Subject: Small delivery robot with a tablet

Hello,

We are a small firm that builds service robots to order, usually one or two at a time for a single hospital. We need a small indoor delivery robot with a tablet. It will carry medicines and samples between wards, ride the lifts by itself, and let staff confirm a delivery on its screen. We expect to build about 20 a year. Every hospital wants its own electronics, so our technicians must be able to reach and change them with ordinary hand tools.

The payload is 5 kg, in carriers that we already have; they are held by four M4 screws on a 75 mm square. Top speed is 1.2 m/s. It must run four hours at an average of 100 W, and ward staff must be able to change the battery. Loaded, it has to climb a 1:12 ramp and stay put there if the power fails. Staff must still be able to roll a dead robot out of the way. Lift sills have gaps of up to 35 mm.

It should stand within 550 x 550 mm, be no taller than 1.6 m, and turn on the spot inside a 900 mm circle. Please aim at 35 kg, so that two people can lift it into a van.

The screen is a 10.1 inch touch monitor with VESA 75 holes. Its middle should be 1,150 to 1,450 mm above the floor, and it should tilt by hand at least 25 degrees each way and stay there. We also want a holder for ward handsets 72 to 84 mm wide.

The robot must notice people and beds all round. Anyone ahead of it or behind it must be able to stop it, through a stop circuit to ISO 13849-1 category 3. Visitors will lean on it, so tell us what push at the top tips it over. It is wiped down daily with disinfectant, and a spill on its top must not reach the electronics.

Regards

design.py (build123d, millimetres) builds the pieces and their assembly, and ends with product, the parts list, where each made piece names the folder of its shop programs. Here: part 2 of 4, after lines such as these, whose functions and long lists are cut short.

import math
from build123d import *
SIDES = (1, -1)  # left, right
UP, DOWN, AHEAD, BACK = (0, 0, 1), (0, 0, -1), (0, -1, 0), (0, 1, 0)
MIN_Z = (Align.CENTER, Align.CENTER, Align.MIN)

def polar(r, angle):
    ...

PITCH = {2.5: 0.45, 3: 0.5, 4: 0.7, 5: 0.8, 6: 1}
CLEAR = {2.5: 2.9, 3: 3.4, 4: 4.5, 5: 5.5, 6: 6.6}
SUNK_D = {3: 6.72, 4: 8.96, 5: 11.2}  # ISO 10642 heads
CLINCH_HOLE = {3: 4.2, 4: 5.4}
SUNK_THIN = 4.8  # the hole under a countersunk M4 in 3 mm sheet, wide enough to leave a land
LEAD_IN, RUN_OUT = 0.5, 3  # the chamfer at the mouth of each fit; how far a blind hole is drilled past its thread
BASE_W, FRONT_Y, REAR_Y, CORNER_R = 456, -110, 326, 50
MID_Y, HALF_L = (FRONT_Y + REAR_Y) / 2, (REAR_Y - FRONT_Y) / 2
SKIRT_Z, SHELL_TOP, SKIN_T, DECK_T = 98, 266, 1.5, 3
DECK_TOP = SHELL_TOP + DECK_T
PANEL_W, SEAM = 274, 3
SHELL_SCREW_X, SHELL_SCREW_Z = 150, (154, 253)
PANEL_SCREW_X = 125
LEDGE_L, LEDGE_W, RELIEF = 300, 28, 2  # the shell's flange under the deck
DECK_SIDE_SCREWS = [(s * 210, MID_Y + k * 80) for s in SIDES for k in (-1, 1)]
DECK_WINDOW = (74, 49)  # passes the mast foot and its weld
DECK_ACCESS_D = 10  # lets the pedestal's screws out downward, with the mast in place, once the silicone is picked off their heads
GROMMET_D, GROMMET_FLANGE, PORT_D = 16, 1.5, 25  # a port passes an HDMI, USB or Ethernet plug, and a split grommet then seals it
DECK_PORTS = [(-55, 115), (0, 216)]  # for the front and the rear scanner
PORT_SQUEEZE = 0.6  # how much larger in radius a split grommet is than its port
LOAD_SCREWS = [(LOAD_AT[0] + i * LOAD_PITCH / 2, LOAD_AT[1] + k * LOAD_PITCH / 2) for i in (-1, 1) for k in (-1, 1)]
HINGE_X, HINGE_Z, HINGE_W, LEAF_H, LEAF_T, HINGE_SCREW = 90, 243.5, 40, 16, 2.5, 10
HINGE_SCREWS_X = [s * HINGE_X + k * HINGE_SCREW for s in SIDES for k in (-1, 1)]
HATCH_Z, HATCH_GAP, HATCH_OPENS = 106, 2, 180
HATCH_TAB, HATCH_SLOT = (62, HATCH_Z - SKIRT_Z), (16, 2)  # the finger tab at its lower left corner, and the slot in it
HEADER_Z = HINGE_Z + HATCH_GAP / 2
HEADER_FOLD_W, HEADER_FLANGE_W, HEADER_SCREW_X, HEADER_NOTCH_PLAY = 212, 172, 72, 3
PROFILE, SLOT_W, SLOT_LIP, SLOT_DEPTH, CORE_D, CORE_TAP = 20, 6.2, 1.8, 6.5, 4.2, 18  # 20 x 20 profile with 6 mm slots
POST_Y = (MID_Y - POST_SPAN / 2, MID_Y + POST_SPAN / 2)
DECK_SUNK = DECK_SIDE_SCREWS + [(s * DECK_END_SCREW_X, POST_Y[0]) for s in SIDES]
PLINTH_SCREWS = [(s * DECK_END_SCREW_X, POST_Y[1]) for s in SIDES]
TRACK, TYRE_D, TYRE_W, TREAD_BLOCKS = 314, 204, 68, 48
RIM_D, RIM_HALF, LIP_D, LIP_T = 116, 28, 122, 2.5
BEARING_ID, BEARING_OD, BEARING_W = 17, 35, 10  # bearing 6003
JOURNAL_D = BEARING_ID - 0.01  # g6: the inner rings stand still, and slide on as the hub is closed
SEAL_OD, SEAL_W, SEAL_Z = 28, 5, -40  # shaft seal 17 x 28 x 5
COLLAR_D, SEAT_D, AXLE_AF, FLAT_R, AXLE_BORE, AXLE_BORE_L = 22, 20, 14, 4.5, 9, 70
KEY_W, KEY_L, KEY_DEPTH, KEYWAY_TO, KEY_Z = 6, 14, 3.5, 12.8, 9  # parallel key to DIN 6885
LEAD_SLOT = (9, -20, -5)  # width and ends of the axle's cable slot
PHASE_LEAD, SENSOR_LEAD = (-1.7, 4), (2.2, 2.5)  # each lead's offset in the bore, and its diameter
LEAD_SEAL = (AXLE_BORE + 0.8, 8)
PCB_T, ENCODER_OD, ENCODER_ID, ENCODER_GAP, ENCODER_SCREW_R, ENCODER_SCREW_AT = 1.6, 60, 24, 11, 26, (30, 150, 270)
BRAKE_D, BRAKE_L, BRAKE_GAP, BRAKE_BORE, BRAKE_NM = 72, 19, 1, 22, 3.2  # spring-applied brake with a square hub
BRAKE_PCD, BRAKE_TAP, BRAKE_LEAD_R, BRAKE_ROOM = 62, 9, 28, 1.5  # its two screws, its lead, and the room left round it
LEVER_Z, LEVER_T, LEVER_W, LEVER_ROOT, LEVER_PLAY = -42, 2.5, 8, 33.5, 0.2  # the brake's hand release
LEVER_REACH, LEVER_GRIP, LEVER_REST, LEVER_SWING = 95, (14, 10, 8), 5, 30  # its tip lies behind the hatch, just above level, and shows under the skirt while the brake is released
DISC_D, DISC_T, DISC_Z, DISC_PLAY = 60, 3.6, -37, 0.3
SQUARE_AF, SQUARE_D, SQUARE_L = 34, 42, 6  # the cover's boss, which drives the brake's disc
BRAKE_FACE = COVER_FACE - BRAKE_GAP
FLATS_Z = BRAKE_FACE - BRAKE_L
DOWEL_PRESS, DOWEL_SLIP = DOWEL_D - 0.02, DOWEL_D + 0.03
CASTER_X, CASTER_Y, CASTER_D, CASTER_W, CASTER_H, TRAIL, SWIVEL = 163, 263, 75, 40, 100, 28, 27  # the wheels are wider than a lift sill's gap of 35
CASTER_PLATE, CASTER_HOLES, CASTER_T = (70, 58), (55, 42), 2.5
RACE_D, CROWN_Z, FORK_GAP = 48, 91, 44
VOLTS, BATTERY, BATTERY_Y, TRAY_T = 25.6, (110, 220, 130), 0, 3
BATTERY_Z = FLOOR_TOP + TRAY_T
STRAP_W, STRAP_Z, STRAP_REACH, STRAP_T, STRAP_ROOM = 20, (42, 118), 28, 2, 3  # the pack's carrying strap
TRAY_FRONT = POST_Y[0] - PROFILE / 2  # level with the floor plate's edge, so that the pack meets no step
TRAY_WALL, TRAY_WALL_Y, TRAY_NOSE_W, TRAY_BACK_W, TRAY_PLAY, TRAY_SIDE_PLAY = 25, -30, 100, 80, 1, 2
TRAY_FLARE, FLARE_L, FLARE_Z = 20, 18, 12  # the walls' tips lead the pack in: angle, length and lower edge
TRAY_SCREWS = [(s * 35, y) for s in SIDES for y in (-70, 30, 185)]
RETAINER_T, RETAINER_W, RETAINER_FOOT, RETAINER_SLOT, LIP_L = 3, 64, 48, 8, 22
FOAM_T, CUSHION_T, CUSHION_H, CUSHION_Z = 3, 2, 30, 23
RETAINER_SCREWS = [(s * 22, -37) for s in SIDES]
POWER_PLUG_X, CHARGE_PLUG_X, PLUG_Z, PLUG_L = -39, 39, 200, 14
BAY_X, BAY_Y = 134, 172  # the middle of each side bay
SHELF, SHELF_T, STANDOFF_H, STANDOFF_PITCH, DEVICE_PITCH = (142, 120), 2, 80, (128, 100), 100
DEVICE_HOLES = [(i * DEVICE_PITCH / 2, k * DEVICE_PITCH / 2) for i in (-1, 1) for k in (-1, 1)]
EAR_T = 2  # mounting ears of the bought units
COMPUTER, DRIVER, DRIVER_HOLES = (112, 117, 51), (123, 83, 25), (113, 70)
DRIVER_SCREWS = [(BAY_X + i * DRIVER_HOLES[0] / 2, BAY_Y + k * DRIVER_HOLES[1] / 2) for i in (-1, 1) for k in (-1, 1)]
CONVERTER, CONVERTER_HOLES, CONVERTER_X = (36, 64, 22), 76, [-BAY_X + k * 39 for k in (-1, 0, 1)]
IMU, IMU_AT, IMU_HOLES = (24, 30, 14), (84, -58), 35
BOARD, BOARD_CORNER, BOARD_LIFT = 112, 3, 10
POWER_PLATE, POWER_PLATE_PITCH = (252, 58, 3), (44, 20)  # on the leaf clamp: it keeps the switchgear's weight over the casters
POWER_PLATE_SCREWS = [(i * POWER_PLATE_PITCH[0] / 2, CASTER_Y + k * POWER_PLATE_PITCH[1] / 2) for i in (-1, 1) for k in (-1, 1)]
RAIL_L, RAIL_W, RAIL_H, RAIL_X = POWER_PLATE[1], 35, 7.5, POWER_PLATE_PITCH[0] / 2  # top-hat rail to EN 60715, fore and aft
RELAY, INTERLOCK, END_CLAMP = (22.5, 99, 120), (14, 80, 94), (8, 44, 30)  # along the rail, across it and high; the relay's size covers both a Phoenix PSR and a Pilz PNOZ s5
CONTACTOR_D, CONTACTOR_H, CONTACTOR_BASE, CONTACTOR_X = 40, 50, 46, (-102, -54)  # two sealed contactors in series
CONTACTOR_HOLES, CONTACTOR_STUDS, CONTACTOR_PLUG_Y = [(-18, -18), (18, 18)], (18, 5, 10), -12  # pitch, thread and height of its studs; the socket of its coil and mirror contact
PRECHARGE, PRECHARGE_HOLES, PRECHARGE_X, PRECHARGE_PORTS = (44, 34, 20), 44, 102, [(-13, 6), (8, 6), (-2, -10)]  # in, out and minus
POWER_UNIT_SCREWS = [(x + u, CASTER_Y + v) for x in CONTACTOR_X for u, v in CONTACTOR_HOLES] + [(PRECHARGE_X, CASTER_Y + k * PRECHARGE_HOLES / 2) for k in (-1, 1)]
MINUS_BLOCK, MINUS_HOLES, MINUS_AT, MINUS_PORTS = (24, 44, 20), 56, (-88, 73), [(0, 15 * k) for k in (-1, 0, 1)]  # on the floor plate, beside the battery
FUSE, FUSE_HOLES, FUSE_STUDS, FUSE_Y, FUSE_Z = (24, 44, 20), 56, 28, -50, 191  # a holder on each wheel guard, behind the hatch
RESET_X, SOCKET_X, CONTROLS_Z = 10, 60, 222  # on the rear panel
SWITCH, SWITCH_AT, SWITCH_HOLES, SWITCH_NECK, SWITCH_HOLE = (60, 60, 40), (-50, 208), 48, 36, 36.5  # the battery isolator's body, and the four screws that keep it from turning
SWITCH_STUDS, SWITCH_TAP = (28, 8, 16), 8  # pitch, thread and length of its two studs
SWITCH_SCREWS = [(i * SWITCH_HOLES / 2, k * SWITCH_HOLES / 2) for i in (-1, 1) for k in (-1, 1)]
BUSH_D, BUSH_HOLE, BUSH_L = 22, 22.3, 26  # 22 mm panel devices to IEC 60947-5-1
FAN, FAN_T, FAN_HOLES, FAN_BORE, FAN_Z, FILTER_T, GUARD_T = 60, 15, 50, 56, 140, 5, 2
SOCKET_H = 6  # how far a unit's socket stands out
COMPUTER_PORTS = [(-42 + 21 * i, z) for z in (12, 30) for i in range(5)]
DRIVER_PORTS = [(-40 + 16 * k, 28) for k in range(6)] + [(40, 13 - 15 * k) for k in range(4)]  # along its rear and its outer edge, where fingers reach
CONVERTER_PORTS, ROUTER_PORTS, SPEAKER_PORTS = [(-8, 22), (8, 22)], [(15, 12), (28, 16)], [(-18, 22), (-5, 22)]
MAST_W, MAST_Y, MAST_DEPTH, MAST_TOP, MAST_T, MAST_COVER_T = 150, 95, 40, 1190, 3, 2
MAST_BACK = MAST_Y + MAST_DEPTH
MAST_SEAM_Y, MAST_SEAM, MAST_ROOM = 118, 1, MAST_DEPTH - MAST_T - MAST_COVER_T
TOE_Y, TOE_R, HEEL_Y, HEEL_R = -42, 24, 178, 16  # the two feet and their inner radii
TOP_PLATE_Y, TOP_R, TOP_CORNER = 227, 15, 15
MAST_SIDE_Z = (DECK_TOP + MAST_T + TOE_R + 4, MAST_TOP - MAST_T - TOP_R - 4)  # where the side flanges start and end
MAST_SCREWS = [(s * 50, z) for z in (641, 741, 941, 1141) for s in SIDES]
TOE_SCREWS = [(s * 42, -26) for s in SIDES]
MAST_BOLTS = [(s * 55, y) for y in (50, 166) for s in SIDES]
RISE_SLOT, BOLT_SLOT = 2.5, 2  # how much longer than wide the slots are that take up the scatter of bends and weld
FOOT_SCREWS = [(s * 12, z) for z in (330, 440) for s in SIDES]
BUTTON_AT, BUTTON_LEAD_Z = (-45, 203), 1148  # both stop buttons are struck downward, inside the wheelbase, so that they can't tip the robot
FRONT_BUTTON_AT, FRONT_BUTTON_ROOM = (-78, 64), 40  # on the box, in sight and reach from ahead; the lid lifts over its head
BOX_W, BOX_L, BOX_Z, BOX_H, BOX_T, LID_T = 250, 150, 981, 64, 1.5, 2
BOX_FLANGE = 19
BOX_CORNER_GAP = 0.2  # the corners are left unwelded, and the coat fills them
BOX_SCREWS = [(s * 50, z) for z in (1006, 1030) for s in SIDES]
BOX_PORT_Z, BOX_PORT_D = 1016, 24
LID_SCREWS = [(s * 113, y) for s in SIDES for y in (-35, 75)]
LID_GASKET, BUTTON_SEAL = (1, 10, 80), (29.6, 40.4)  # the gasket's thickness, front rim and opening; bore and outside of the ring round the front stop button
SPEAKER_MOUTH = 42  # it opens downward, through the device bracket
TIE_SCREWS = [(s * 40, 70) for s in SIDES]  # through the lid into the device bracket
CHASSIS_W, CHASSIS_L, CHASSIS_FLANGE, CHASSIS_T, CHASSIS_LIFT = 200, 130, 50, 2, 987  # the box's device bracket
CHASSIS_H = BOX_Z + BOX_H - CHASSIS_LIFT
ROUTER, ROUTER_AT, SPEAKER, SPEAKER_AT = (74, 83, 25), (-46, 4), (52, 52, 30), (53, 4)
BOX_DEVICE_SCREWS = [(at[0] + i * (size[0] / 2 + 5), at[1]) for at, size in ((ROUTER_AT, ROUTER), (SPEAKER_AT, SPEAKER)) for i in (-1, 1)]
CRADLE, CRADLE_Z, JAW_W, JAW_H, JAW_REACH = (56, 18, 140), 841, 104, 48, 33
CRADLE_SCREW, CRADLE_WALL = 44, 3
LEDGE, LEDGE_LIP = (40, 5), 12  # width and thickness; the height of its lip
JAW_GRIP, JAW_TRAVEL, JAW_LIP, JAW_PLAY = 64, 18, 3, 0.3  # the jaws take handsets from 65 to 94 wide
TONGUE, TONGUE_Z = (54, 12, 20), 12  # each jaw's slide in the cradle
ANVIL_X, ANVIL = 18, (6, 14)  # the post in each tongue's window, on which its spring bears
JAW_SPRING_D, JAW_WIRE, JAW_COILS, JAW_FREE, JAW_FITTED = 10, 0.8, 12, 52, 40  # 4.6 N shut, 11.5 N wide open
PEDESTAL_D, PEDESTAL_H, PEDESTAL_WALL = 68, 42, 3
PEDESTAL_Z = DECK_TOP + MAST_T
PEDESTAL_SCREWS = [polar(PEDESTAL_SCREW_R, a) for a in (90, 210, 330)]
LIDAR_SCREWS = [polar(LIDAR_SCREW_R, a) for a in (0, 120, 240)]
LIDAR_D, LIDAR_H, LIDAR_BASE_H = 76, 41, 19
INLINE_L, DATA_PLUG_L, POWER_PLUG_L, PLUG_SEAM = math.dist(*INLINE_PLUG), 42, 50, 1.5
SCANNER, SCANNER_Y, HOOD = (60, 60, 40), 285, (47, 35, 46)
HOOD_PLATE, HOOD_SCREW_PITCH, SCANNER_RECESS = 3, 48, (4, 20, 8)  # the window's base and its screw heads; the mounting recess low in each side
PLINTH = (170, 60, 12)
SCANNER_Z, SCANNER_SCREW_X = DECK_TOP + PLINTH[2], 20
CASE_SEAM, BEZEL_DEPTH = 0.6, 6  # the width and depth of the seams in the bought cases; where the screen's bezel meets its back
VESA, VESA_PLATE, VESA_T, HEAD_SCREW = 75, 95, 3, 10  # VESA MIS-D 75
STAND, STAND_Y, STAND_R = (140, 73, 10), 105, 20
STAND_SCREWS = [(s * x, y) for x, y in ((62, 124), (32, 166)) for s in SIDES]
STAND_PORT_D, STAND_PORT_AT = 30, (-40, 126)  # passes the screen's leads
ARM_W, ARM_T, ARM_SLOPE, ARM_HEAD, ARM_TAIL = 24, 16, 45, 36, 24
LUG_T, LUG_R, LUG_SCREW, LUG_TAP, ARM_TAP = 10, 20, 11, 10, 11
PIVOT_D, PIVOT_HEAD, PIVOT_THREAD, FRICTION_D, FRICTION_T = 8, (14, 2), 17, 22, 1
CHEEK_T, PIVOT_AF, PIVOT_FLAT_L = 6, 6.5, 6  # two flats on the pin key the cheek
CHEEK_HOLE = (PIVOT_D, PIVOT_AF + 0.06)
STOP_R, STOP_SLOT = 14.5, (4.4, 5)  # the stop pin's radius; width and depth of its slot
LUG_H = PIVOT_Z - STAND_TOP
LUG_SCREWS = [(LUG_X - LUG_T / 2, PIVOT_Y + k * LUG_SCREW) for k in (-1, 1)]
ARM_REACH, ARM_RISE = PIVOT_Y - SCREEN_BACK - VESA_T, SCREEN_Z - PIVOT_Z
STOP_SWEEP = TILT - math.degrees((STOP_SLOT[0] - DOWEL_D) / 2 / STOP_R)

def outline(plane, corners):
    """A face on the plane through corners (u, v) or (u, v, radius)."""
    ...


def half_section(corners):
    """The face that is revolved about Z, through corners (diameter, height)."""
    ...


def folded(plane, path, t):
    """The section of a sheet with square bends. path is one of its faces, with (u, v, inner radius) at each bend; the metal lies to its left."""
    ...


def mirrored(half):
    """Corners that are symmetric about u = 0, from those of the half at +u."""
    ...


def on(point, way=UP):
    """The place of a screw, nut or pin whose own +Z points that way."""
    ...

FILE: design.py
def make_brake_body():
    """Springs clamp the disc between its armature and its end plate, until the coil draws the armature back."""
    # Coil, springs, armature and end plate are drawn in one, released
    mouth, room = SQUARE_D + 2 * BRAKE_GAP, DISC_D + 2 * BRAKE_ROOM
    near, far, floor = DISC_Z + (DISC_T + DISC_PLAY) / 2, DISC_Z - (DISC_T + DISC_PLAY) / 2, SEAL_Z - BRAKE_GAP
    with BuildPart() as body:
        revolve(half_section([
            (BRAKE_BORE, FLATS_Z), (BRAKE_D, FLATS_Z), (BRAKE_D, BRAKE_FACE), (mouth, BRAKE_FACE), (mouth, near), (room, near), (room, far), (mouth, far), (mouth, floor), (BRAKE_BORE, floor)]), Axis.Z)
        with Locations(*[(0, k * BRAKE_PCD / 2, FLATS_Z) for k in (-1, 1)]):
            Cylinder(2, BRAKE_TAP, align=MIN_Z, mode=Mode.SUBTRACT)
        with Locations((BRAKE_LEAD_R, 0, FLATS_Z)):
            Cylinder(1.5, 2, align=MIN_Z, mode=Mode.SUBTRACT)  # the lead's outlet
        edge = [tuple(Vector(r, LEVER_W / 2).rotate(Axis.Z, LEVER_SWING / 2))[:2] for r in (LEVER_ROOT - LEVER_W / 2, BRAKE_D)]
        with BuildSketch(Plane.XY.offset(LEVER_Z - LEVER_PLAY)):
            with Locations(*[Rot(0, 0, s * (90 - LEVER_REST + LEVER_SWING / 2)) for s in SIDES]):
                add(outline(Plane.XY, edge + [(u, -v) for u, v in edge[::-1]]))  # a window for the lever on either side, so that it serves left and right
            Circle(LEVER_ROOT, mode=Mode.SUBTRACT)
        extrude(amount=LEVER_T + 2 * LEVER_PLAY, mode=Mode.SUBTRACT)
    return body.part


def make_brake_lever():
    """Pushed down, it lifts the armature on a ball ramp and stays in a detent; its switch then opens the coil's circuit, and the driver refuses to run."""
    # Its ramp ring lies inside the brake and is left off
    with BuildPart() as lever:
        with BuildSketch(Plane.XY.offset(LEVER_Z)):
            Rectangle(LEVER_REACH - LEVER_GRIP[0], LEVER_W, align=(Align.MIN, Align.CENTER))
            Circle(LEVER_ROOT + LEVER_PLAY / 4, mode=Mode.SUBTRACT)
        extrude(amount=LEVER_T)
        with BuildSketch(Plane.XY.offset(LEVER_Z + LEVER_T / 2)):
            with Locations((LEVER_REACH - LEVER_GRIP[0] / 2, 0)):
                RectangleRounded(*LEVER_GRIP[:2], 2)
        extrude(amount=LEVER_GRIP[2] / 2, both=True)
    return lever.part


def make_brake_disc():
    with BuildPart() as disc:
        with BuildSketch(Plane.XY.offset(DISC_Z)):
            Circle(DISC_D / 2)
            RectangleRounded(SQUARE_AF + DISC_PLAY, SQUARE_AF + DISC_PLAY, 5, mode=Mode.SUBTRACT)
        extrude(amount=DISC_T / 2, both=True)
    return disc.part


def make_tyre():
    """Solid rubber, with ribs along the tread and blocks across it."""
    crown, half = TYRE_D / 2, TYRE_W / 2
    shoulder = crown - half
    with BuildPart() as tyre:
        with BuildSketch(Plane.XZ):
            with Locations((shoulder, 0)):
                Circle(half)
            Rectangle(LIP_D + 1, 2 * TYRE_W, mode=Mode.SUBTRACT)
            with Locations((RIM_D / 2, 0)):
                Rectangle(10, 2 * RIM_HALF, align=(Align.MIN, Align.CENTER))
            with Locations((shoulder, 0)), Locations(*[Location(polar(half, a), a) for a in (-24, -8, 8, 24)]):
                Rectangle(3, 1.6, mode=Mode.SUBTRACT)
        revolve(axis=Axis.Z)
        blocks = [Rot(0, 0, (k + (a > 0) / 2) * 360 / TREAD_BLOCKS) * Pos(shoulder, 0, 0) * Rot(0, a, 0) * Pos(half, 0, 0) for a in (-39, 39) for k in range(TREAD_BLOCKS)]
        with Locations(*blocks):
            Box(4, 2, 12, mode=Mode.SUBTRACT)
    return tyre.part


def make_shaft_seal():
    with BuildPart() as seal:
        revolve(outline(Plane.XZ, [(BEARING_ID / 2 + 0.5, 0), (SEAL_OD / 2, 0), (SEAL_OD / 2, SEAL_W), (12.5, SEAL_W), (12.5, 1.5), (10.5, 1.5), (10, 4.5), (JOURNAL_D / 2, 3.5)]), Axis.Z)
    return seal.part


def make_slot_bush():
    """Lines the axle's cable slot."""
    width, length = LEAD_SLOT[0], LEAD_SLOT[2] - LEAD_SLOT[1]
    with BuildPart() as bush:
        with BuildSketch():
            SlotOverall(length + 0.1, width + 0.1)
            SlotOverall(length - 1.5, width - 1.5, mode=Mode.SUBTRACT)
        extrude(amount=(COLLAR_D - AXLE_BORE) / 2 - 0.5)
    return bush.part


def make_lead_seal():
    """Closes the axle's bore round the two leads, and takes their pull."""
    with BuildPart() as seal:
        with BuildSketch():
            Circle(LEAD_SEAL[0] / 2)
            for x, d in (PHASE_LEAD, SENSOR_LEAD):
                with Locations((x, 0)):
                    Circle(d / 2, mode=Mode.SUBTRACT)
        extrude(amount=LEAD_SEAL[1])
    return seal.part


def make_key():
    with BuildPart() as key:
        with BuildSketch():
            SlotOverall(KEY_L, KEY_W)
        extrude(amount=KEY_W)
    return key.part


# ---------------------------------------------------------------- casters


def make_caster_plate():
    with BuildPart() as plate:
        with BuildSketch():
            RectangleRounded(*CASTER_PLATE, 6)
            with GridLocations(*CASTER_HOLES, 2, 2):
                Circle(CLEAR[6] / 2, mode=Mode.SUBTRACT)
        extrude(amount=-CASTER_T)
        low = CROWN_Z - CASTER_H
        revolve(outline(Plane.XZ, [(0, -CASTER_T), (RACE_D / 2, -CASTER_T), (RACE_D / 2, low, 2), (5, low), (5, low - 5.1), (14, low - 5.1), (14, low - 8), (0, low - 8)]), Axis.Z)
    return plate.part


def make_caster_fork():
    """About the swivel's axis, from the floor; the wheel trails toward +Y."""
    low, axle = CROWN_Z - 5, CASTER_D / 2
    with BuildPart() as fork:
        with BuildSketch(Plane.XY.offset(low)):
            Circle(RACE_D / 2 + 4)
            Circle(5.05, mode=Mode.SUBTRACT)
        extrude(amount=CROWN_Z - low)
        for x in (FORK_GAP / 2, -FORK_GAP / 2 - CASTER_T):
            extrude(outline(Plane.YZ.offset(x), [(-17, low), (-17, 66, 10), (TRAIL - 8, axle - 11, 8), (TRAIL + 12, axle - 11, 8), (TRAIL + 12, axle + 18, 20), (17, low)]), CASTER_T)
        with Locations(on((0, TRAIL, axle), (1, 0, 0))):
            Hole(4)
    return fork.part


def make_caster_axle():
    half = FORK_GAP / 2 + CASTER_T
    with BuildPart() as axle:
        with Locations((0, 0, -half)):
            Cylinder(4, 2 * half + 9, align=MIN_Z)
        with BuildSketch(Plane.XY.offset(half), Plane.XY.offset(-half - 5.5)):
            RegularPolygon(6.5, 6, major_radius=False)
        extrude(amount=5.5)
    return axle.part


def make_caster_hub():
    boss, rim, web = FORK_GAP / 2 - 0.3, CASTER_W / 2, 4
    with BuildPart() as hub:
        half = [(4.05, boss), (10, boss), (11, web), (24, web), (25, rim), (29, rim)]
        revolve(outline(Plane.XZ, half + [(r, -z) for r, z in half[::-1]]), Axis.Z)
    return hub.part


def make_caster_tread():
    with BuildPart() as tread:
        revolve(outline(Plane.XZ, [(29, -CASTER_W / 2), (CASTER_D / 2, -CASTER_W / 2, 5), (CASTER_D / 2, CASTER_W / 2, 5), (29, CASTER_W / 2)]), Axis.Z)
    return tread.part


# ---------------------------------------------------------------- shell and deck


def make_side_shell():
    """Wraps one side and both of its corners; the same piece left and right."""
    side, end, height = BASE_W / 2, PANEL_W / 2 + SEAM, SHELL_TOP - SKIRT_Z
    inner = CORNER_R - SKIN_T
    with BuildPart() as shell:
        extrude(folded(Plane.XY, [(end, -HALF_L), (side, -HALF_L, inner), (side, HALF_L, inner), (end, HALF_L)], SKIN_T), height)
        with Locations((side, 0, height)):
            Box(10, LEDGE_L + 2 * RELIEF, 8, mode=Mode.SUBTRACT)
        extrude(folded(Plane.XZ, [(side, height - 6), (side, height, SKIN_T), (side - LEDGE_W, height)], SKIN_T), LEDGE_L / 2, both=True)
        with Locations(*[(x, y - MID_Y, height) for x, y in DECK_SIDE_SCREWS if x > 0]):
            Hole(CLINCH_HOLE[4] / 2, 2 * SKIN_T)
        with Locations(*[on((SHELL_SCREW_X, 0, z - SKIRT_Z), BACK) for z in SHELL_SCREW_Z]):
            Hole(CLEAR[4] / 2)
    return shell.part


def make_deck():
    with BuildPart() as deck:
        with BuildSketch():
            with Locations((0, MID_Y)):
                RectangleRounded(BASE_W, 2 * HALF_L, CORNER_R)
            with Locations((0, MAST_Y + MAST_T + MAST_ROOM / 2)):
                RectangleRounded(*DECK_WINDOW, 4, mode=Mode.SUBTRACT)
            for d, spots in ((PORT_D, DECK_PORTS), (CLEAR[6], MAST_BOLTS), (CLINCH_HOLE[4], LOAD_SCREWS), (CLEAR[4], PLINTH_SCREWS), (DECK_ACCESS_D, PEDESTAL_SCREWS)):
                with Locations(*spots):
                    Circle(d / 2, mode=Mode.SUBTRACT)
            with Locations(*TOE_SCREWS):
                SlotCenterToCenter(BOLT_SLOT, CLEAR[4], rotation=90, mode=Mode.SUBTRACT)
        extrude(amount=DECK_T)
        with Locations(*[(x, y, DECK_T) for x, y in DECK_SUNK]):
            CounterSinkHole(SUNK_THIN / 2, SUNK_D[4] / 2, counter_sink_angle=90)
    return deck.part


def make_header():
    """The strip over the hatch; its flange screws up into the front rail."""
    reach = POST_Y[0] + PROFILE / 2 - FRONT_Y
    with BuildPart() as header:
        Box(PANEL_W, SKIN_T, SHELL_TOP - HEADER_Z, align=(Align.CENTER, Align.MIN, Align.MIN))
        Box(HEADER_FOLD_W + 2 * RELIEF, 10, 8, mode=Mode.SUBTRACT)
        extrude(folded(Plane.YZ, [(0, 6), (0, 0, SKIN_T), (reach, 0)], SKIN_T), HEADER_FOLD_W / 2, both=True)
        with BuildSketch():
            with Locations(*[(s * (HEADER_FLANGE_W / 2 + PROFILE), reach - HEADER_NOTCH_PLAY) for s in SIDES]):
                RectangleRounded(2 * PROFILE, 2 * PROFILE, 1.5)  # clears the posts and their screw heads
        extrude(amount=SKIN_T, mode=Mode.SUBTRACT)
        with Locations(*[on((x, 0, HINGE_Z + HINGE_SCREW - HEADER_Z), AHEAD) for x in HINGE_SCREWS_X]):
            Hole(CLINCH_HOLE[3] / 2)
        with Locations(*[(s * HEADER_SCREW_X, POST_Y[0] - FRONT_Y) for s in SIDES]):
            Hole(CLEAR[4] / 2)
    return header.part


def make_hatch():
    """A finger hooks behind the tab on its lower edge."""
    half, top, (tab_w, tab_h) = PANEL_W / 2, HEADER_Z - HATCH_GAP - HATCH_Z, HATCH_TAB
    with BuildPart() as hatch:
        with BuildSketch(Plane.XZ):
            add(outline(Plane.XY, [(-half, 0), (half - tab_w, 0, 1), (half - tab_w, -tab_h, 2), (half, -tab_h, 2), (half, top), (-half, top)]))
            with Locations((half - tab_w / 2, -tab_h / 2 + HATCH_SLOT[1] / 2)):
                SlotOverall(*HATCH_SLOT, mode=Mode.SUBTRACT)
        extrude(amount=-SKIN_T)
        with Locations(*[on((x, 0, HINGE_Z - HINGE_SCREW - HATCH_Z), AHEAD) for x in HINGE_SCREWS_X]):
            Hole(CLINCH_HOLE[3] / 2)
    return hatch.part


def hinge_leaf(way):
    """About the pin, which lies along X; the fixed leaf (way 1) has the outer knuckles and the pin."""
    with BuildPart() as leaf:
        extrude(outline(Plane.XZ, mirrored([(HINGE_W / 2, 0), (HINGE_W / 2, way * LEAF_H, 3)])), -LEAF_T)
        with Locations(on((0, 0, 0), (1, 0, 0))):
            Cylinder(LEAF_T + 0.1, HINGE_W, mode=Mode.SUBTRACT)
        knuckles = [(k * (HINGE_W / 2 - 5), 10) for k in (-1, 1)] if way > 0 else [(0, HINGE_W - 20.2)]
        for x, length in knuckles:
            with Locations(on((x, 0, 0), (1, 0, 0))):
                Cylinder(LEAF_T, length)
            with Locations((x, LEAF_T / 2, way * 2)):
                Box(length, LEAF_T, 4)
        with Locations(on((0, 0, 0), (1, 0, 0))):
            Cylinder(1.2, HINGE_W, mode=Mode.ADD if way > 0 else Mode.SUBTRACT)
        with Locations(*[on((k * HINGE_SCREW, 0, way * HINGE_SCREW), AHEAD) for k in (-1, 1)]):
            CounterSinkHole(CLEAR[3] / 2, SUNK_D[3] / 2, counter_sink_angle=90)
    return leaf.part


def make_fixed_leaf():
    return hinge_leaf(1)


def make_moving_leaf():
    return hinge_leaf(-1)


def make_rear_panel():
    with BuildPart() as panel:
        with BuildSketch():
            Rectangle(PANEL_W, SHELL_TOP - SKIRT_Z, align=(Align.CENTER, Align.MIN))
            with Locations(*[(s * PANEL_SCREW_X, z - SKIRT_Z) for s in SIDES for z in SHELL_SCREW_Z]):
                Circle(CLEAR[4] / 2, mode=Mode.SUBTRACT)
            with Locations(*[(x, CONTROLS_Z - SKIRT_Z) for x in (RESET_X, SOCKET_X)]):
                Circle(BUSH_HOLE / 2, mode=Mode.SUBTRACT)
            with Locations((SWITCH_AT[0], SWITCH_AT[1] - SKIRT_Z)):
                Circle(SWITCH_HOLE / 2, mode=Mode.SUBTRACT)
                with Locations(*SWITCH_SCREWS):
                    Circle(CLEAR[4] / 2, mode=Mode.SUBTRACT)
            with Locations((0, FAN_Z - SKIRT_Z)):
                Circle(FAN_BORE / 2, mode=Mode.SUBTRACT)
                with GridLocations(FAN_HOLES, FAN_HOLES, 2, 2):
                    Circle(CLEAR[4] / 2, mode=Mode.SUBTRACT)
        extrude(amount=SKIN_T)
    return panel.part

# ---------------------------------------------------------------- battery and electronics


def make_battery_tray():
    """The battery slides in between the flared walls until it sits under the lip at the back."""
    half, back = BATTERY[0] / 2 + TRAY_SIDE_PLAY + TRAY_T, BATTERY_Y + BATTERY[1] + TRAY_T
    top, inside = 2 * TRAY_T + BATTERY[2] + TRAY_PLAY, half - TRAY_T
    knee, (out, ahead), (across, behind) = TRAY_WALL_Y - 2 * TRAY_T, polar(FLARE_L, TRAY_FLARE - 90), polar(TRAY_T, TRAY_FLARE)
    knee_run = TRAY_T * math.tan(math.radians(TRAY_FLARE / 2))
    flare = [(inside, TRAY_WALL_Y), (inside, knee, 2 * TRAY_T), (inside + out, knee + ahead), (inside + out + across, knee + ahead + behind), (half, knee + knee_run, TRAY_T), (half, TRAY_WALL_Y)]
    with BuildPart() as tray:
        extrude(folded(Plane.XZ.offset(-TRAY_WALL_Y), mirrored([(-half, TRAY_WALL), (-half, 0, TRAY_T)]), TRAY_T), TRAY_WALL_Y - back + 12)
        for s in SIDES:
            extrude(outline(Plane.XY.offset(FLARE_Z), [(s * c[0], *c[1:]) for c in flare]), TRAY_WALL - FLARE_Z)
        extrude(outline(Plane.XY, mirrored([(TRAY_NOSE_W / 2, TRAY_FRONT, 5), (TRAY_NOSE_W / 2, TRAY_WALL_Y)])), TRAY_T)
        extrude(folded(Plane.YZ, [(back - 14, 0), (back, 0, TRAY_T), (back, top, TRAY_T), (back - LIP_L, top)], TRAY_T), TRAY_BACK_W / 2, both=True)
        with Locations(*[(x, y, TRAY_T) for x, y in TRAY_SCREWS]):
            CounterSinkHole(SUNK_THIN / 2, SUNK_D[4] / 2, 2 * TRAY_T, counter_sink_angle=90)
        with Locations(*RETAINER_SCREWS):
            Hole(CLEAR[4] / 2)
    return tray.part


def make_battery_retainer():
    """Its slots let it be pushed up to the battery before the thumb screws are tightened; its window passes the strap."""
    face, top = BATTERY_Y - CUSHION_T, BATTERY[2] + TRAY_PLAY
    with BuildPart() as retainer:
        extrude(folded(Plane.YZ, [(face - RETAINER_FOOT, 0), (face, 0, RETAINER_T), (face, top, RETAINER_T), (face + LIP_L, top)], RETAINER_T), RETAINER_W / 2, both=True)
        with BuildSketch():
            with Locations(*RETAINER_SCREWS):
                SlotOverall(RETAINER_SLOT, CLEAR[4], rotation=90)
        extrude(amount=RETAINER_T, mode=Mode.SUBTRACT)
        with BuildSketch(Plane.XZ.offset(-face)):
            with Locations((0, sum(STRAP_Z) / 2)):
                RectangleRounded(STRAP_W + 2 * STRAP_ROOM, STRAP_Z[1] - STRAP_Z[0] + 2 * STRAP_ROOM, 3)
        extrude(amount=RETAINER_T, mode=Mode.SUBTRACT)
    return retainer.part


def make_battery_cushion():
    """Cut from 3 mm foam, which the retainer squeezes against the battery."""
    with BuildPart() as cushion:
        with BuildSketch():
            RectangleRounded(RETAINER_W - 4, CUSHION_H, 3)
        extrude(amount=FOAM_T)
    return cushion.part


def make_battery():
    with BuildPart() as battery:
        Box(*BATTERY, align=(Align.CENTER, Align.MIN, Align.MIN))
        fillet(battery.edges(), 5)
        with BuildSketch(Plane.XZ):
            with Locations(*[(x, PLUG_Z - BATTERY_Z) for x in (POWER_PLUG_X, CHARGE_PLUG_X)]):
                RectangleRounded(11, 22, 3)
        extrude(amount=PLUG_L)
        extrude(folded(Plane.YZ, [(0, STRAP_Z[1]), (-STRAP_REACH, STRAP_Z[1], 12), (-STRAP_REACH, STRAP_Z[0], 12), (0, STRAP_Z[0])], STRAP_T), STRAP_W / 2, both=True)
    return battery.part


def make_electronics_tray():
    with BuildPart() as tray:
        with BuildSketch():
            RectangleRounded(*SHELF, 5)
            RectangleRounded(70, 60, 8, mode=Mode.SUBTRACT)
            with GridLocations(*STANDOFF_PITCH, 2, 2):
                Circle(CLEAR[4] / 2, mode=Mode.SUBTRACT)
            with Locations(*DEVICE_HOLES):
                Circle(CLEAR[4] / 2, mode=Mode.SUBTRACT)
        extrude(amount=SHELF_T)
    return tray.part


def make_power_plate():
    """Carries both contactors, the relays' rail and the precharge unit, clear of the caster leaf."""
    with BuildPart() as plate:
        with BuildSketch():
            RectangleRounded(*POWER_PLATE[:2], 4)
            for d, spots in ((CLEAR[4], POWER_PLATE_SCREWS), (4, POWER_UNIT_SCREWS)):
                with Locations(*[(x, y - CASTER_Y) for x, y in spots]):
                    Circle(d / 2, mode=Mode.SUBTRACT)
        extrude(amount=POWER_PLATE[2])
    return plate.part


def make_distribution_board():
    with BuildPart() as board:
        with BuildSketch():
            RectangleRounded(BOARD, BOARD, BOARD_CORNER)
            with Locations(*DEVICE_HOLES):
                Circle(2.15, mode=Mode.SUBTRACT)
        extrude(amount=PCB_T)
    return board.part


def make_computer():
    with BuildPart() as computer:
        with BuildSketch():
            RectangleRounded(*COMPUTER[:2], 6)
        extrude(amount=COMPUTER[2])
        with Locations((0, 0, COMPUTER[2])), GridLocations(9, 0, 11, 1):
            Box(5, COMPUTER[1], 16, mode=Mode.SUBTRACT)
        with BuildSketch(Plane.XZ.offset(-COMPUTER[1] / 2)):
            with Locations(*COMPUTER_PORTS):
                Rectangle(15, 8)
        extrude(amount=-SOCKET_H)
        with Locations(*DEVICE_HOLES):
            Cylinder(2, 8, align=MIN_Z, mode=Mode.SUBTRACT)
    return computer.part


def eared_unit(size, plate, holes, ports=(), rear_ports=()):
    """A bought case on a thin plate with M4 holes, and its sockets on top or at the back."""
    with BuildPart() as unit:
        with BuildSketch():
            RectangleRounded(*plate, 3)
            with Locations(*holes):
                Circle(CLEAR[4] / 2, mode=Mode.SUBTRACT)
        extrude(amount=EAR_T)
        with BuildSketch():
            RectangleRounded(*size[:2], 3)
        extrude(amount=size[2])
        for x, y in ports:
            with Locations((x, y, size[2])):
                Box(8, 10, SOCKET_H, align=MIN_Z)
        for x, z in rear_ports:
            with Locations((x, (size[1] + SOCKET_H) / 2, z)):
                Box(10, SOCKET_H, 8)
    return unit.part


def make_motor_driver():
    return eared_unit((DRIVER[0] - 22, *DRIVER[1:]), DRIVER[:2], [(x - BAY_X, y - BAY_Y) for x, y in DRIVER_SCREWS], DRIVER_PORTS)


def make_converter():
    return eared_unit(CONVERTER, (CONVERTER[0], CONVERTER_HOLES + 10), [(0, k * CONVERTER_HOLES / 2) for k in (-1, 1)], CONVERTER_PORTS)


def make_inertial_unit():
    return eared_unit(IMU, (IMU_HOLES + 10, IMU[1]), [(k * IMU_HOLES / 2, 0) for k in (-1, 1)], [(0, 0)])


def make_router():
    return eared_unit(ROUTER, (ROUTER[0] + 20, ROUTER[1]), [(k * (ROUTER[0] / 2 + 5), 0) for k in (-1, 1)], rear_ports=ROUTER_PORTS)


def make_speaker():
    with BuildPart() as speaker:
        add(eared_unit(SPEAKER, (SPEAKER[0] + 20, SPEAKER[1]), [(k * (SPEAKER[0] / 2 + 5), 0) for k in (-1, 1)], rear_ports=SPEAKER_PORTS))
        Cone(SPEAKER_MOUTH / 2, 8, 6, align=MIN_Z, mode=Mode.SUBTRACT)
    return speaker.part


def make_mounting_rail():
    with BuildPart() as bar:
        top, well = RAIL_H - 1, 13.5
        extrude(outline(Plane.YZ, mirrored([(well, 0), (well, top), (RAIL_W / 2, top), (RAIL_W / 2, RAIL_H), (well - 1, RAIL_H), (well - 1, 1)])), RAIL_L / 2, both=True)
        with GridLocations(POWER_PLATE_PITCH[1], 0, 2, 1):
            Hole(CLEAR[4] / 2)
    return bar.part


def rail_unit(size):
    """A bought module that stands on the top-hat rail and hooks under its edges; terminals are on the two shoulders."""
    half, edge, shoulder = size[1] / 2, RAIL_W / 2, size[2] - 12
    with BuildPart() as unit:
        extrude(outline(Plane.YZ, mirrored([(edge, 0), (edge, -1), (edge - 0.6, -1), (edge + 1, -4), (half, -4), (half, shoulder), (half - 16, shoulder), (half - 16, size[2])])), size[0] / 2, both=True)
    return unit.part


def make_fuse_holder():
    return eared_unit(FUSE, (FUSE[0], FUSE_HOLES + 12), [(0, k * FUSE_HOLES / 2) for k in (-1, 1)], [(0, k * FUSE_STUDS / 2) for k in (-1, 1)])


def make_minus_block():
    return eared_unit(MINUS_BLOCK, (MINUS_BLOCK[0], MINUS_HOLES + 10), [(0, k * MINUS_HOLES / 2) for k in (-1, 1)], MINUS_PORTS)


def make_contactor():
    pitch, stud, height = CONTACTOR_STUDS
    with BuildPart() as contactor:
        with BuildSketch():
            RectangleRounded(CONTACTOR_BASE, CONTACTOR_BASE, 5)
            with Locations(*CONTACTOR_HOLES):
                Circle(CLEAR[4] / 2, mode=Mode.SUBTRACT)
        extrude(amount=EAR_T)
        Cylinder(CONTACTOR_D / 2, CONTACTOR_H, align=MIN_Z)
        with Locations((0, 0, CONTACTOR_H)), GridLocations(pitch, 0, 2, 1):
            Cylinder(stud / 2, height, align=MIN_Z)
        with Locations((0, CONTACTOR_PLUG_Y, CONTACTOR_H)):
            Box(10, 6, SOCKET_H, align=MIN_Z)
    return contactor.part


def make_precharge_unit():
    return eared_unit(PRECHARGE, (PRECHARGE[0], PRECHARGE_HOLES + 10), [(0, k * PRECHARGE_HOLES / 2) for k in (-1, 1)], PRECHARGE_PORTS)


def make_charge_interlock_relay():
    return rail_unit(INTERLOCK)


def make_safety_relay():
    return rail_unit(RELAY)


def make_end_clamp():
    return rail_unit(END_CLAMP)


def panel_device(head):
    """A bought 22 mm device: its threaded body lies below z = 0, and head is the half section of what shows."""
    with BuildPart() as device:
        revolve(outline(Plane.XZ, [(0, -BUSH_L), (BUSH_D / 2 - 1, -BUSH_L), (BUSH_D / 2 - 1, -12), (BUSH_D / 2, -12), (BUSH_D / 2, 0), *head]), Axis.Z)
    return device.part


def make_stop_button():
    return panel_device([(15, 0), (15, 8), (9, 8), (9, 14), (19, 14), (19, 24, 6), (0, 24)])


def make_reset_button():
    return panel_device([(14, 0), (14, 4, 2), (9, 4), (9, 6), (0, 6)])


def make_charge_socket():
    return panel_device([(14, 0), (14, 3, 1), (8.5, 3), (8.5, -10), (0, -10)])


def make_main_switch():
    """Its body lies below z = 0, behind the panel; neck and knob pass through."""
    pitch, stud, length = SWITCH_STUDS
    with BuildPart() as switch:
        with BuildSketch():
            RectangleRounded(*SWITCH[:2], 5)
        extrude(amount=-SWITCH[2])
        Cylinder(SWITCH_NECK / 2, 6, align=MIN_Z)
        with BuildSketch(Plane.XY.offset(6)):
            SlotOverall(SWITCH_NECK - 2, 9)
        extrude(amount=13)
        with Locations((0, 0, -SWITCH[2] - length)), GridLocations(0, pitch, 1, 2):
            Cylinder(stud / 2, length, align=MIN_Z)
        with Locations(*SWITCH_SCREWS):
            Hole(2, SWITCH_TAP)
    return switch.part


def make_panel_nut():
    with BuildPart() as nut:
        with BuildSketch():
            RegularPolygon(13.5, 6, major_radius=False)
            Circle(BUSH_D / 2, mode=Mode.SUBTRACT)
        extrude(amount=4)
    return nut.part


def make_fan():
    # Its impeller is drawn in one with its frame
    with BuildPart() as fan:
        with BuildSketch():
            RectangleRounded(FAN, FAN, 4)
            Circle(FAN_BORE / 2, mode=Mode.SUBTRACT)
            with GridLocations(FAN_HOLES, FAN_HOLES, 2, 2):
                Circle(CLEAR[4] / 2, mode=Mode.SUBTRACT)
            Circle(12)
        extrude(amount=FAN_T)
        with PolarLocations(19.5, 7), Locations(Location((0, 0, FAN_T / 2), (50, 0, 0))):
            Box(18.5, 12, 1)
    return fan.part


def make_fan_guard(thickness):
    with BuildPart() as guard:
        with BuildSketch():
            RectangleRounded(FAN + 2, FAN + 2, 4)
            with GridLocations(FAN_HOLES, FAN_HOLES, 2, 2):
                Circle(CLEAR[4] / 2, mode=Mode.SUBTRACT)
            for k in range(-4, 5):
                with Locations((0, 5.5 * k)):
                    SlotOverall(2 * math.sqrt((FAN_BORE / 2) ** 2 - (5.5 * k) ** 2) - 2, 4, mode=Mode.SUBTRACT)
        extrude(amount=thickness)
    return guard.part


def grommet(hole, length):
    """A rubber grommet for a hole of that size."""
    # Its inner lip is left off
    r = hole / 2
    with BuildPart() as bush:
        revolve(outline(Plane.XZ, [(r - 1.5, -length), (r + 0.1, -length), (r + 0.1, 0), (r + 2, 0), (r + 2, GROMMET_FLANGE, 1), (r - 1.5, GROMMET_FLANGE)]), Axis.Z)
    return bush.part


def split_grommet(*leads):
    """It opens to go round leads (offset, diameter) that have their plugs on, and seals them in a port."""
    # Its inner lip and its split are left off
    r = PORT_D / 2
    with BuildPart() as bush:
        revolve(outline(Plane.XZ, [(0, -DECK_T), (r + PORT_SQUEEZE, -DECK_T), (r + PORT_SQUEEZE, 0), (r + 2, 0), (r + 2, GROMMET_FLANGE, 1), (0, GROMMET_FLANGE)]), Axis.Z)
        for x, d in leads:
            with Locations((x, 0)):
                Hole(d / 2)
    return bush.part


def make_cover_grommet():
    return grommet(GROMMET_D, MAST_COVER_T + 1)


def make_box_grommet():
    return grommet(BOX_PORT_D, MAST_T + BOX_T + CHASSIS_T + 1)


# ---------------------------------------------------------------- mast, box and cradle


def make_mast_channel():
    """One sheet: its web sweeps forward into the toe that carries the front scanner, and back into the top plate."""
    half, low, high = MAST_W / 2, *MAST_SIDE_Z
    with BuildPart() as mast:
        web = MAST_Y + MAST_T
        extrude(folded(Plane.YZ, [(TOE_Y, DECK_TOP), (web, DECK_TOP, TOE_R), (web, MAST_TOP - MAST_T, TOP_R), (TOP_PLATE_Y, MAST_TOP - MAST_T)], MAST_T), half, both=True)
        corners = mast.edges().filter_by(Axis.Z).group_by(Axis.Y)
        fillet(corners[0] + corners[-1], TOP_CORNER)
        with Locations(*[(s * half, MAST_Y, (low + high) / 2) for s in SIDES]):
            Box(15, 10, high - low + 2 * MAST_T, mode=Mode.SUBTRACT)
        extrude(folded(Plane.XY.offset(low), mirrored([(-half, MAST_SEAM_Y), (-half, MAST_Y, MAST_T)]), MAST_T), high - low)
        through_web = [(CLEAR[5], MAST_SCREWS), (CLEAR[4], BOX_SCREWS + [(0, CRADLE_Z + k * CRADLE_SCREW) for k in (-1, 1)]), (BOX_PORT_D, [(0, BOX_PORT_Z)])]
        for d, spots in through_web:
            with Locations(*[on((x, MAST_Y, z), AHEAD) for x, z in spots]):
                Hole(d / 2, MAST_T)
        with BuildSketch(Plane.XY.offset(DECK_TOP)):
            with Locations(*[(x, y) for x, y in MAST_BOLTS if y < MAST_Y]):
                SlotCenterToCenter(BOLT_SLOT, CLEAR[6], rotation=90)
        extrude(amount=MAST_T, mode=Mode.SUBTRACT)
        with Locations(*[(x, y, PEDESTAL_Z) for x, y in TOE_SCREWS], *[on((x, y, DECK_TOP), DOWN) for x, y in PEDESTAL_SCREWS]):
            CounterSinkHole(SUNK_THIN / 2, SUNK_D[4] / 2, 2 * MAST_T, counter_sink_angle=90)
        with BuildSketch(Plane.XY.offset(MAST_TOP)):
            with Locations(*STAND_SCREWS):
                Circle(CLINCH_HOLE[4] / 2)
            with Locations(STAND_PORT_AT):
                Circle(PORT_D / 2)
            with Locations(BUTTON_AT):
                Circle(BUSH_HOLE / 2)
        extrude(amount=-MAST_T, mode=Mode.SUBTRACT)
    return mast.part


def make_mast_cover():
    """Closes the mast's back, and sweeps out into the heel."""
    half, t, (low, high) = MAST_W / 2, MAST_COVER_T, MAST_SIDE_Z
    top = MAST_TOP - MAST_T - 1
    with BuildPart() as cover:
        extrude(folded(Plane.YZ, [(MAST_BACK - t, top), (MAST_BACK - t, DECK_TOP, HEEL_R), (HEEL_Y, DECK_TOP)], t), half, both=True)
        fillet(cover.edges().filter_by(Axis.Z).group_by(Axis.Y)[-1], 10)
        with Locations(*[(s * half, MAST_BACK, low - 4 - t) for s in SIDES]):
            Box(10, 10, top, align=MIN_Z, mode=Mode.SUBTRACT)
        extrude(folded(Plane.XY.offset(low - 4), mirrored([(half, MAST_SEAM_Y + MAST_SEAM), (half, MAST_BACK, t)]), t), high - low + 4)
        with BuildSketch(Plane.XZ.offset(-MAST_BACK)):
            with Locations(*MAST_SCREWS, *FOOT_SCREWS):
                SlotCenterToCenter(RISE_SLOT, CLEAR[5], rotation=90)
            with Locations((0, BUTTON_LEAD_Z)):
                Circle(GROMMET_D / 2)
        extrude(amount=t, mode=Mode.SUBTRACT)
        with BuildSketch(Plane.XY.offset(DECK_TOP)):
            with Locations(*[(x, y) for x, y in MAST_BOLTS if y > MAST_Y]):
                SlotCenterToCenter(BOLT_SLOT, CLEAR[6], rotation=90)
        extrude(amount=t, mode=Mode.SUBTRACT)
    return cover.part


def make_box():
    """A folded pan with lapped corners, slotted under the speaker; two flanges carry the lid."""
    x, y, t = BOX_W / 2, BOX_L / 2, BOX_T
    notch, middle = 2 * t + 0.5, MAST_Y - BOX_L / 2
    with BuildPart() as box:
        extrude(folded(Plane.YZ, mirrored([(-y, BOX_H), (-y, 0, t)]), t), x - notch, both=True)
        for s in SIDES:
            side = [(BOX_FLANGE - x, BOX_H), (-x, BOX_H, t), (-x, notch)]
            plane = Plane.XZ.rotated((0, 0, 90 + 90 * s))
            extrude(folded(plane, [(-x, notch), (-x, 0, t), (notch - x, 0)], t), y - notch, both=True)
            extrude(folded(plane, side, t), y - t - BOX_CORNER_GAP, both=True)
            with Locations((0, s * (y - t / 2), notch)):
                Box(BOX_W, t, BOX_H - notch, align=MIN_Z)
        with Locations(*[(sx, sy - middle, BOX_H) for sx, sy in LID_SCREWS]):
            Hole(CLINCH_HOLE[3] / 2, t)
        with BuildSketch():
            with Locations((SPEAKER_AT[0], SPEAKER_AT[1] - middle)), GridLocations(0, 6, 1, 7):
                SlotOverall(40, 3)
        extrude(amount=t, mode=Mode.SUBTRACT)
        for d, spots in ((CLEAR[4], BOX_SCREWS), (BOX_PORT_D, [(0, BOX_PORT_Z)])):
            with Locations(*[on((sx, y, z - BOX_Z), BACK) for sx, z in spots]):
                Hole(d / 2, t)
    return box.part


def make_device_bracket():
    """Clamps the box to the mast from inside, and carries the router, the speaker and the front stop button. The lid ties the box's sides back to its top flange."""
    back = MAST_Y - BOX_T
    with BuildPart() as bracket:
        extrude(folded(Plane.YZ, [(back - CHASSIS_L, 0), (back, 0, CHASSIS_T), (back, CHASSIS_H, CHASSIS_T), (back - CHASSIS_FLANGE, CHASSIS_H)], CHASSIS_T), CHASSIS_W / 2, both=True)
        for d, spots in ((CLINCH_HOLE[4], BOX_SCREWS), (BOX_PORT_D, [(0, BOX_PORT_Z)])):
            with Locations(*[on((x, back, z - CHASSIS_LIFT), BACK) for x, z in spots]):
                Hole(d / 2)
        with Locations(SPEAKER_AT):
            Hole(SPEAKER_MOUTH / 2)
        with Locations(*BOX_DEVICE_SCREWS):
            Hole(CLINCH_HOLE[4] / 2)
        for d, spots in ((CLINCH_HOLE[3], TIE_SCREWS), (BUSH_HOLE, [FRONT_BUTTON_AT])):
            with Locations(*[(x, y, CHASSIS_H) for x, y in spots]):
                Hole(d / 2, CHASSIS_T)
    return bracket.part


def make_box_lid():
    """Plastic, so that the router's signal gets out; closed, so that a spill doesn't get in."""
    with BuildPart() as lid:
        with BuildSketch():
            with Locations((0, MAST_Y - BOX_L / 2)):
                RectangleRounded(BOX_W, BOX_L, 1)
            with Locations(*LID_SCREWS, *TIE_SCREWS):
                Circle(CLEAR[3] / 2, mode=Mode.SUBTRACT)
            with Locations(FRONT_BUTTON_AT):
                Circle(FRONT_BUTTON_ROOM / 2, mode=Mode.SUBTRACT)
        extrude(amount=LID_T)
    return lid.part


def make_lid_gasket():
    """Soft rubber, glued under the lid: it seals the box's rim, and lies on the device bracket's flange too, so that the lid stays flat."""
    t, rim, opening = LID_GASKET
    with BuildPart() as gasket:
        with BuildSketch():
            with Locations((0, MAST_Y - BOX_L / 2)):
                RectangleRounded(BOX_W, BOX_L, 1)
            with Locations((0, MAST_Y - BOX_L + rim + opening / 2)):
                RectangleRounded(BOX_W - 2 * BOX_FLANGE, opening, 5, mode=Mode.SUBTRACT)
            with Locations(*LID_SCREWS, *TIE_SCREWS):
                Circle(CLEAR[3] / 2, mode=Mode.SUBTRACT)
            with Locations(FRONT_BUTTON_AT):
                Circle(FRONT_BUTTON_ROOM / 2 + 0.5, mode=Mode.SUBTRACT)
        extrude(amount=t)
    return gasket.part


def make_button_seal():
    """Rubber, squeezed between the front stop button's collar and the lid."""
    return ring(*BUTTON_SEAL, LID_GASKET[0] + LID_T)


def make_cradle():
    """A handset stands behind the ledge's lip, between the two jaws; the back lies at y = 0, where the mast closes the jaws' tunnels."""
    width, depth, height = CRADLE
    length, deep, high = (size + 2 * JAW_PLAY for size in TONGUE)
    low, front = -height / 2, -JAW_REACH
    with BuildPart() as cradle:
        extrude(outline(Plane.XZ, mirrored([(width / 2, low, 4), (width / 2, height / 2, 16)])), depth)
        extrude(outline(Plane.YZ, [
            (-depth, low), (-depth, low + LEDGE[1]), (front + JAW_LIP, low + LEDGE[1], 1), (front + JAW_LIP, low + LEDGE_LIP, 1), (front, low + LEDGE_LIP, 1), (front, low, 4)]), LEDGE[0] / 2, both=True)
        with BuildSketch(Plane.XZ):
            RectangleRounded(width - 8, height - 12, 12)
            Rectangle(width, JAW_H + 2 * CRADLE_WALL, mode=Mode.SUBTRACT)
            with GridLocations(0, 2 * CRADLE_SCREW, 1, 2):
                Circle(7, mode=Mode.SUBTRACT)
        extrude(amount=depth - CRADLE_WALL, mode=Mode.SUBTRACT)
        with BuildSketch(Plane.XZ):
            with PolarLocations(0, 2):
                with Locations((width / 2 - TONGUE[0] / 2, TONGUE_Z)):
                    Rectangle(length, high)
                with Locations((ANVIL_X + ANVIL[0] / 2, TONGUE_Z)):
                    Rectangle(*ANVIL, mode=Mode.SUBTRACT)
        extrude(amount=deep, mode=Mode.SUBTRACT)
        with Locations(*[on((0, 0, k * CRADLE_SCREW), BACK) for k in (-1, 1)]):
            Hole(2.5, 10)
    return cradle.part


def make_cradle_jaw():
    """The left jaw, and turned over the right one. Its spring lies in the tongue's window, whose shoulders end the travel."""
    root, grip, side, front = CRADLE[0] / 2, JAW_GRIP / 2, JAW_W / 2, -JAW_REACH
    tip, shoulder = grip - JAW_LIP, ANVIL_X - JAW_TRAVEL
    with BuildPart() as jaw:
        extrude(outline(Plane.XY, [
            (root, -JAW_PLAY), (side, -JAW_PLAY), (side, front, 6), (tip + 2, front), (tip, front + 2), (tip, front + JAW_LIP), (grip, front + 2 * JAW_LIP), (grip, -CRADLE[1]), (root, -CRADLE[1])]), JAW_H / 2, both=True)
        with BuildSketch(Plane.XZ):
            with Locations(((grip + side) / 2, 0)):
                RectangleRounded(side - grip - 2 * CRADLE_WALL, JAW_H - 2 * CRADLE_WALL, 3)
        extrude(amount=JAW_REACH - 2 * CRADLE_WALL, mode=Mode.SUBTRACT)
        with BuildSketch(Plane.XZ.offset(JAW_PLAY)):
            with Locations((root, TONGUE_Z)):
                Rectangle(TONGUE[0], TONGUE[2], align=(Align.MAX, Align.CENTER))
            with Locations((shoulder, TONGUE_Z)):
                Rectangle(JAW_FITTED - JAW_TRAVEL, JAW_SPRING_D + 2 * JAW_PLAY, align=(Align.MAX, Align.CENTER), mode=Mode.SUBTRACT)
                Rectangle(JAW_TRAVEL + ANVIL[0] + 2 * JAW_PLAY, ANVIL[1] + 2 * JAW_PLAY, align=(Align.MIN, Align.CENTER), mode=Mode.SUBTRACT)
        extrude(amount=TONGUE[1])
    return jaw.part


def make_jaw_spring():
    return ring(JAW_SPRING_D - 2 * JAW_WIRE, JAW_SPRING_D, JAW_FITTED)


# ---------------------------------------------------------------- scanners


def make_scanner_pedestal():
    with BuildPart() as pedestal:
        Cylinder(PEDESTAL_D / 2, PEDESTAL_H, align=MIN_Z)
        with BuildSketch():
            Circle(PEDESTAL_D / 2 - PEDESTAL_WALL)
            with Locations(*PEDESTAL_SCREWS):
                Circle(6, mode=Mode.SUBTRACT)
        extrude(amount=PEDESTAL_H - PEDESTAL_WALL, mode=Mode.SUBTRACT)
        with Locations(*[on((x, y, 0), DOWN) for x, y in PEDESTAL_SCREWS]):
            Hole(2.5, 10)
        with Locations(*LIDAR_SCREWS):
            Hole(CLEAR[3] / 2)
    return pedestal.part


def make_front_scanner():
    # Its spinning head is drawn in one with its base
    r = LIDAR_D / 2
    with BuildPart() as scanner:
        revolve(outline(Plane.XZ, [(0, 0), (r, 0, 1), (r, LIDAR_BASE_H), (r - 2, LIDAR_BASE_H), (r - 2, LIDAR_BASE_H + 1), (r - 0.5, LIDAR_BASE_H + 1), (r - 3, LIDAR_H, 5), (0, LIDAR_H)]), Axis.Z)
        with Locations(*[on((*polar(r, a), LIDAR_H - 10), (*polar(1, a), 0)) for a in (212, 246)]):
            Hole(5.5, 6)  # the laser's and the receiver's windows
        with Locations(on((0, r - 1, 6), BACK)):
            Cylinder(3.5, 5, align=MIN_Z)
        with Locations(*LIDAR_SCREWS):
            Cylinder(1.5, 7, align=MIN_Z, mode=Mode.SUBTRACT)
    return scanner.part


def plug(length, width, height, joint):
    """A moulded cable plug along Z, with a tapered end, and a seam where it meets its socket."""
    with BuildPart() as body:
        with BuildSketch():
            RectangleRounded(width, height, height / 3)
        extrude(amount=length - 10)
        with BuildSketch(Plane.XY.offset(joint)):
            Rectangle(2 * width, 2 * height)
            RectangleRounded(width - 4 * CASE_SEAM, height - 4 * CASE_SEAM, height / 4, mode=Mode.SUBTRACT)
        extrude(amount=PLUG_SEAM, mode=Mode.SUBTRACT)
        with Locations((0, 0, length - 10)):
            Cone(height / 2 - 0.5, 3, 10, align=MIN_Z)
    return body.part


def make_inline_plug():
    return plug(INLINE_L, 14, 11, 14)


def make_data_plug():
    return plug(DATA_PLUG_L, 13, 12, 6)


def make_power_plug():
    return plug(POWER_PLUG_L, 16, 16, 32)


def make_scanner_bracket():
    with BuildPart() as plinth:
        with BuildSketch():
            RectangleRounded(*PLINTH[:2], 3)
        extrude(amount=PLINTH[2])
        with Locations(*[(x, y - SCANNER_Y, PLINTH[2]) for x, y in PLINTH_SCREWS], *[on((s * SCANNER_SCREW_X, 0, 0), DOWN) for s in SIDES]):
            CounterSinkHole(CLEAR[4] / 2, SUNK_D[4] / 2, counter_sink_angle=90)
    return plinth.part


def make_rear_scanner():
    with BuildPart() as scanner:
        with BuildSketch():
            RectangleRounded(*SCANNER[:2], 5)
        extrude(amount=SCANNER[2])
        with Locations(*[(k * 18, -SCANNER[1] / 2, SCANNER[2] - 6) for k in (-1, 0)]):
            Box(8, 2, 4, mode=Mode.SUBTRACT)  # state lamps
        with Locations(*[(s * SCANNER[0] / 2, SCANNER_RECESS[1] / 2, 0) for s in SIDES]):
            Box(*SCANNER_RECESS, align=MIN_Z, mode=Mode.SUBTRACT)
        with GridLocations(2 * SCANNER_SCREW_X, 0, 2, 1):
            Cylinder(2, 10, align=MIN_Z, mode=Mode.SUBTRACT)
    return scanner.part


def make_rear_scanner_window():
    with BuildPart() as hood:
        with BuildSketch():
            RectangleRounded(*SCANNER[:2], 5)
        extrude(amount=HOOD_PLATE)
        revolve(outline(Plane.XZ, [(0, HOOD_PLATE), (HOOD[0] / 2, HOOD_PLATE), (HOOD[1] / 2, HOOD[2], 2), (0, HOOD[2])]), Axis.Z)
        with Locations(*[(s * HOOD_SCREW_PITCH / 2, HOOD_SCREW_PITCH / 2, HOOD_PLATE) for s in SIDES]):
            Cylinder(2.8, 3, align=MIN_Z)
    return hood.part


# ---------------------------------------------------------------- stand and screen


def make_stand_foot():
    with BuildPart() as foot:
        with BuildSketch():
            with Locations((0, STAND_Y + STAND[1] / 2)):
                RectangleRounded(*STAND[:2], STAND_R)
            with Locations(STAND_PORT_AT):
                Circle(STAND_PORT_D / 2, mode=Mode.SUBTRACT)
        extrude(amount=STAND[2])
        with Locations(*[(x, y, STAND[2]) for x, y in STAND_SCREWS], *[on((x, y, 0), DOWN) for x, y in LUG_SCREWS]):
            CounterSinkHole(CLEAR[4] / 2, SUNK_D[4] / 2, counter_sink_angle=90)
    return foot.part


def make_stand_lug():
    """About the pivot: X runs rearward and Y up."""
    with BuildPart() as lug:
        with BuildSketch():
            Circle(LUG_R)
            Rectangle(2 * LUG_R, LUG_H, align=(Align.CENTER, Align.MAX))
        extrude(amount=LUG_T)
        for x, d in ((0, PIVOT_D), (STOP_R, DOWEL_PRESS)):
            with Locations(on((x, 0, 0), DOWN)):
                CounterSinkHole(d / 2, d / 2 + LEAD_IN, counter_sink_angle=90)
        with Locations(*[on((k * LUG_SCREW, -LUG_H, LUG_T / 2), AHEAD) for k in (-1, 1)]):
            Hole(2, LUG_TAP)
            Hole((4 - PITCH[4]) / 2, LUG_TAP + RUN_OUT)
    return lug.part


def make_stand_cheek():
    """Slides on the pivot pin's two flats and can't turn; so tilting the screen doesn't work the wing nut loose."""
    with BuildPart() as cheek:
        with BuildSketch():
            Circle(ARM_TAIL / 2)
            Rectangle(*CHEEK_HOLE, mode=Mode.SUBTRACT)
        extrude(amount=CHEEK_T)
    return cheek.part


def make_screen_arm():
    """About the pivot: X runs rearward and Y up. Its tail has the slot in which the stop pin runs."""
    slope = math.tan(math.radians(ARM_SLOPE))
    skew = ARM_T / 2 / math.sin(math.radians(ARM_SLOPE))
    low, high, tail = ARM_RISE - ARM_HEAD / 2, ARM_RISE + ARM_HEAD / 2, ARM_TAIL / 2
    with BuildPart() as arm:
        extrude(outline(Plane.XY, [
            (LUG_R, -tail, 8), (LUG_R, tail, 8), (skew - tail / slope, tail, 10), (skew - high / slope, high, 12), (-ARM_REACH, high), (-ARM_REACH, low),
            (-skew - low / slope, low, 10), (tail / slope - skew, -tail, 12)]), ARM_W)
        with Locations(on((0, 0, 0), DOWN)):
            CounterSinkHole(PIVOT_D / 2, PIVOT_D / 2 + LEAD_IN, counter_sink_angle=90)
        with BuildSketch():
            SlotArc(CenterArc((0, 0), STOP_R, -STOP_SWEEP, 2 * STOP_SWEEP, mode=Mode.PRIVATE), STOP_SLOT[0])
        extrude(amount=STOP_SLOT[1], mode=Mode.SUBTRACT)
        with Locations(*[on((-ARM_REACH, ARM_RISE + k * HEAD_SCREW, ARM_W / 2), (-1, 0, 0)) for k in (-1, 1)]):
            Hole(2, ARM_TAP)
            Hole((4 - PITCH[4]) / 2, ARM_TAP + RUN_OUT)
    return arm.part
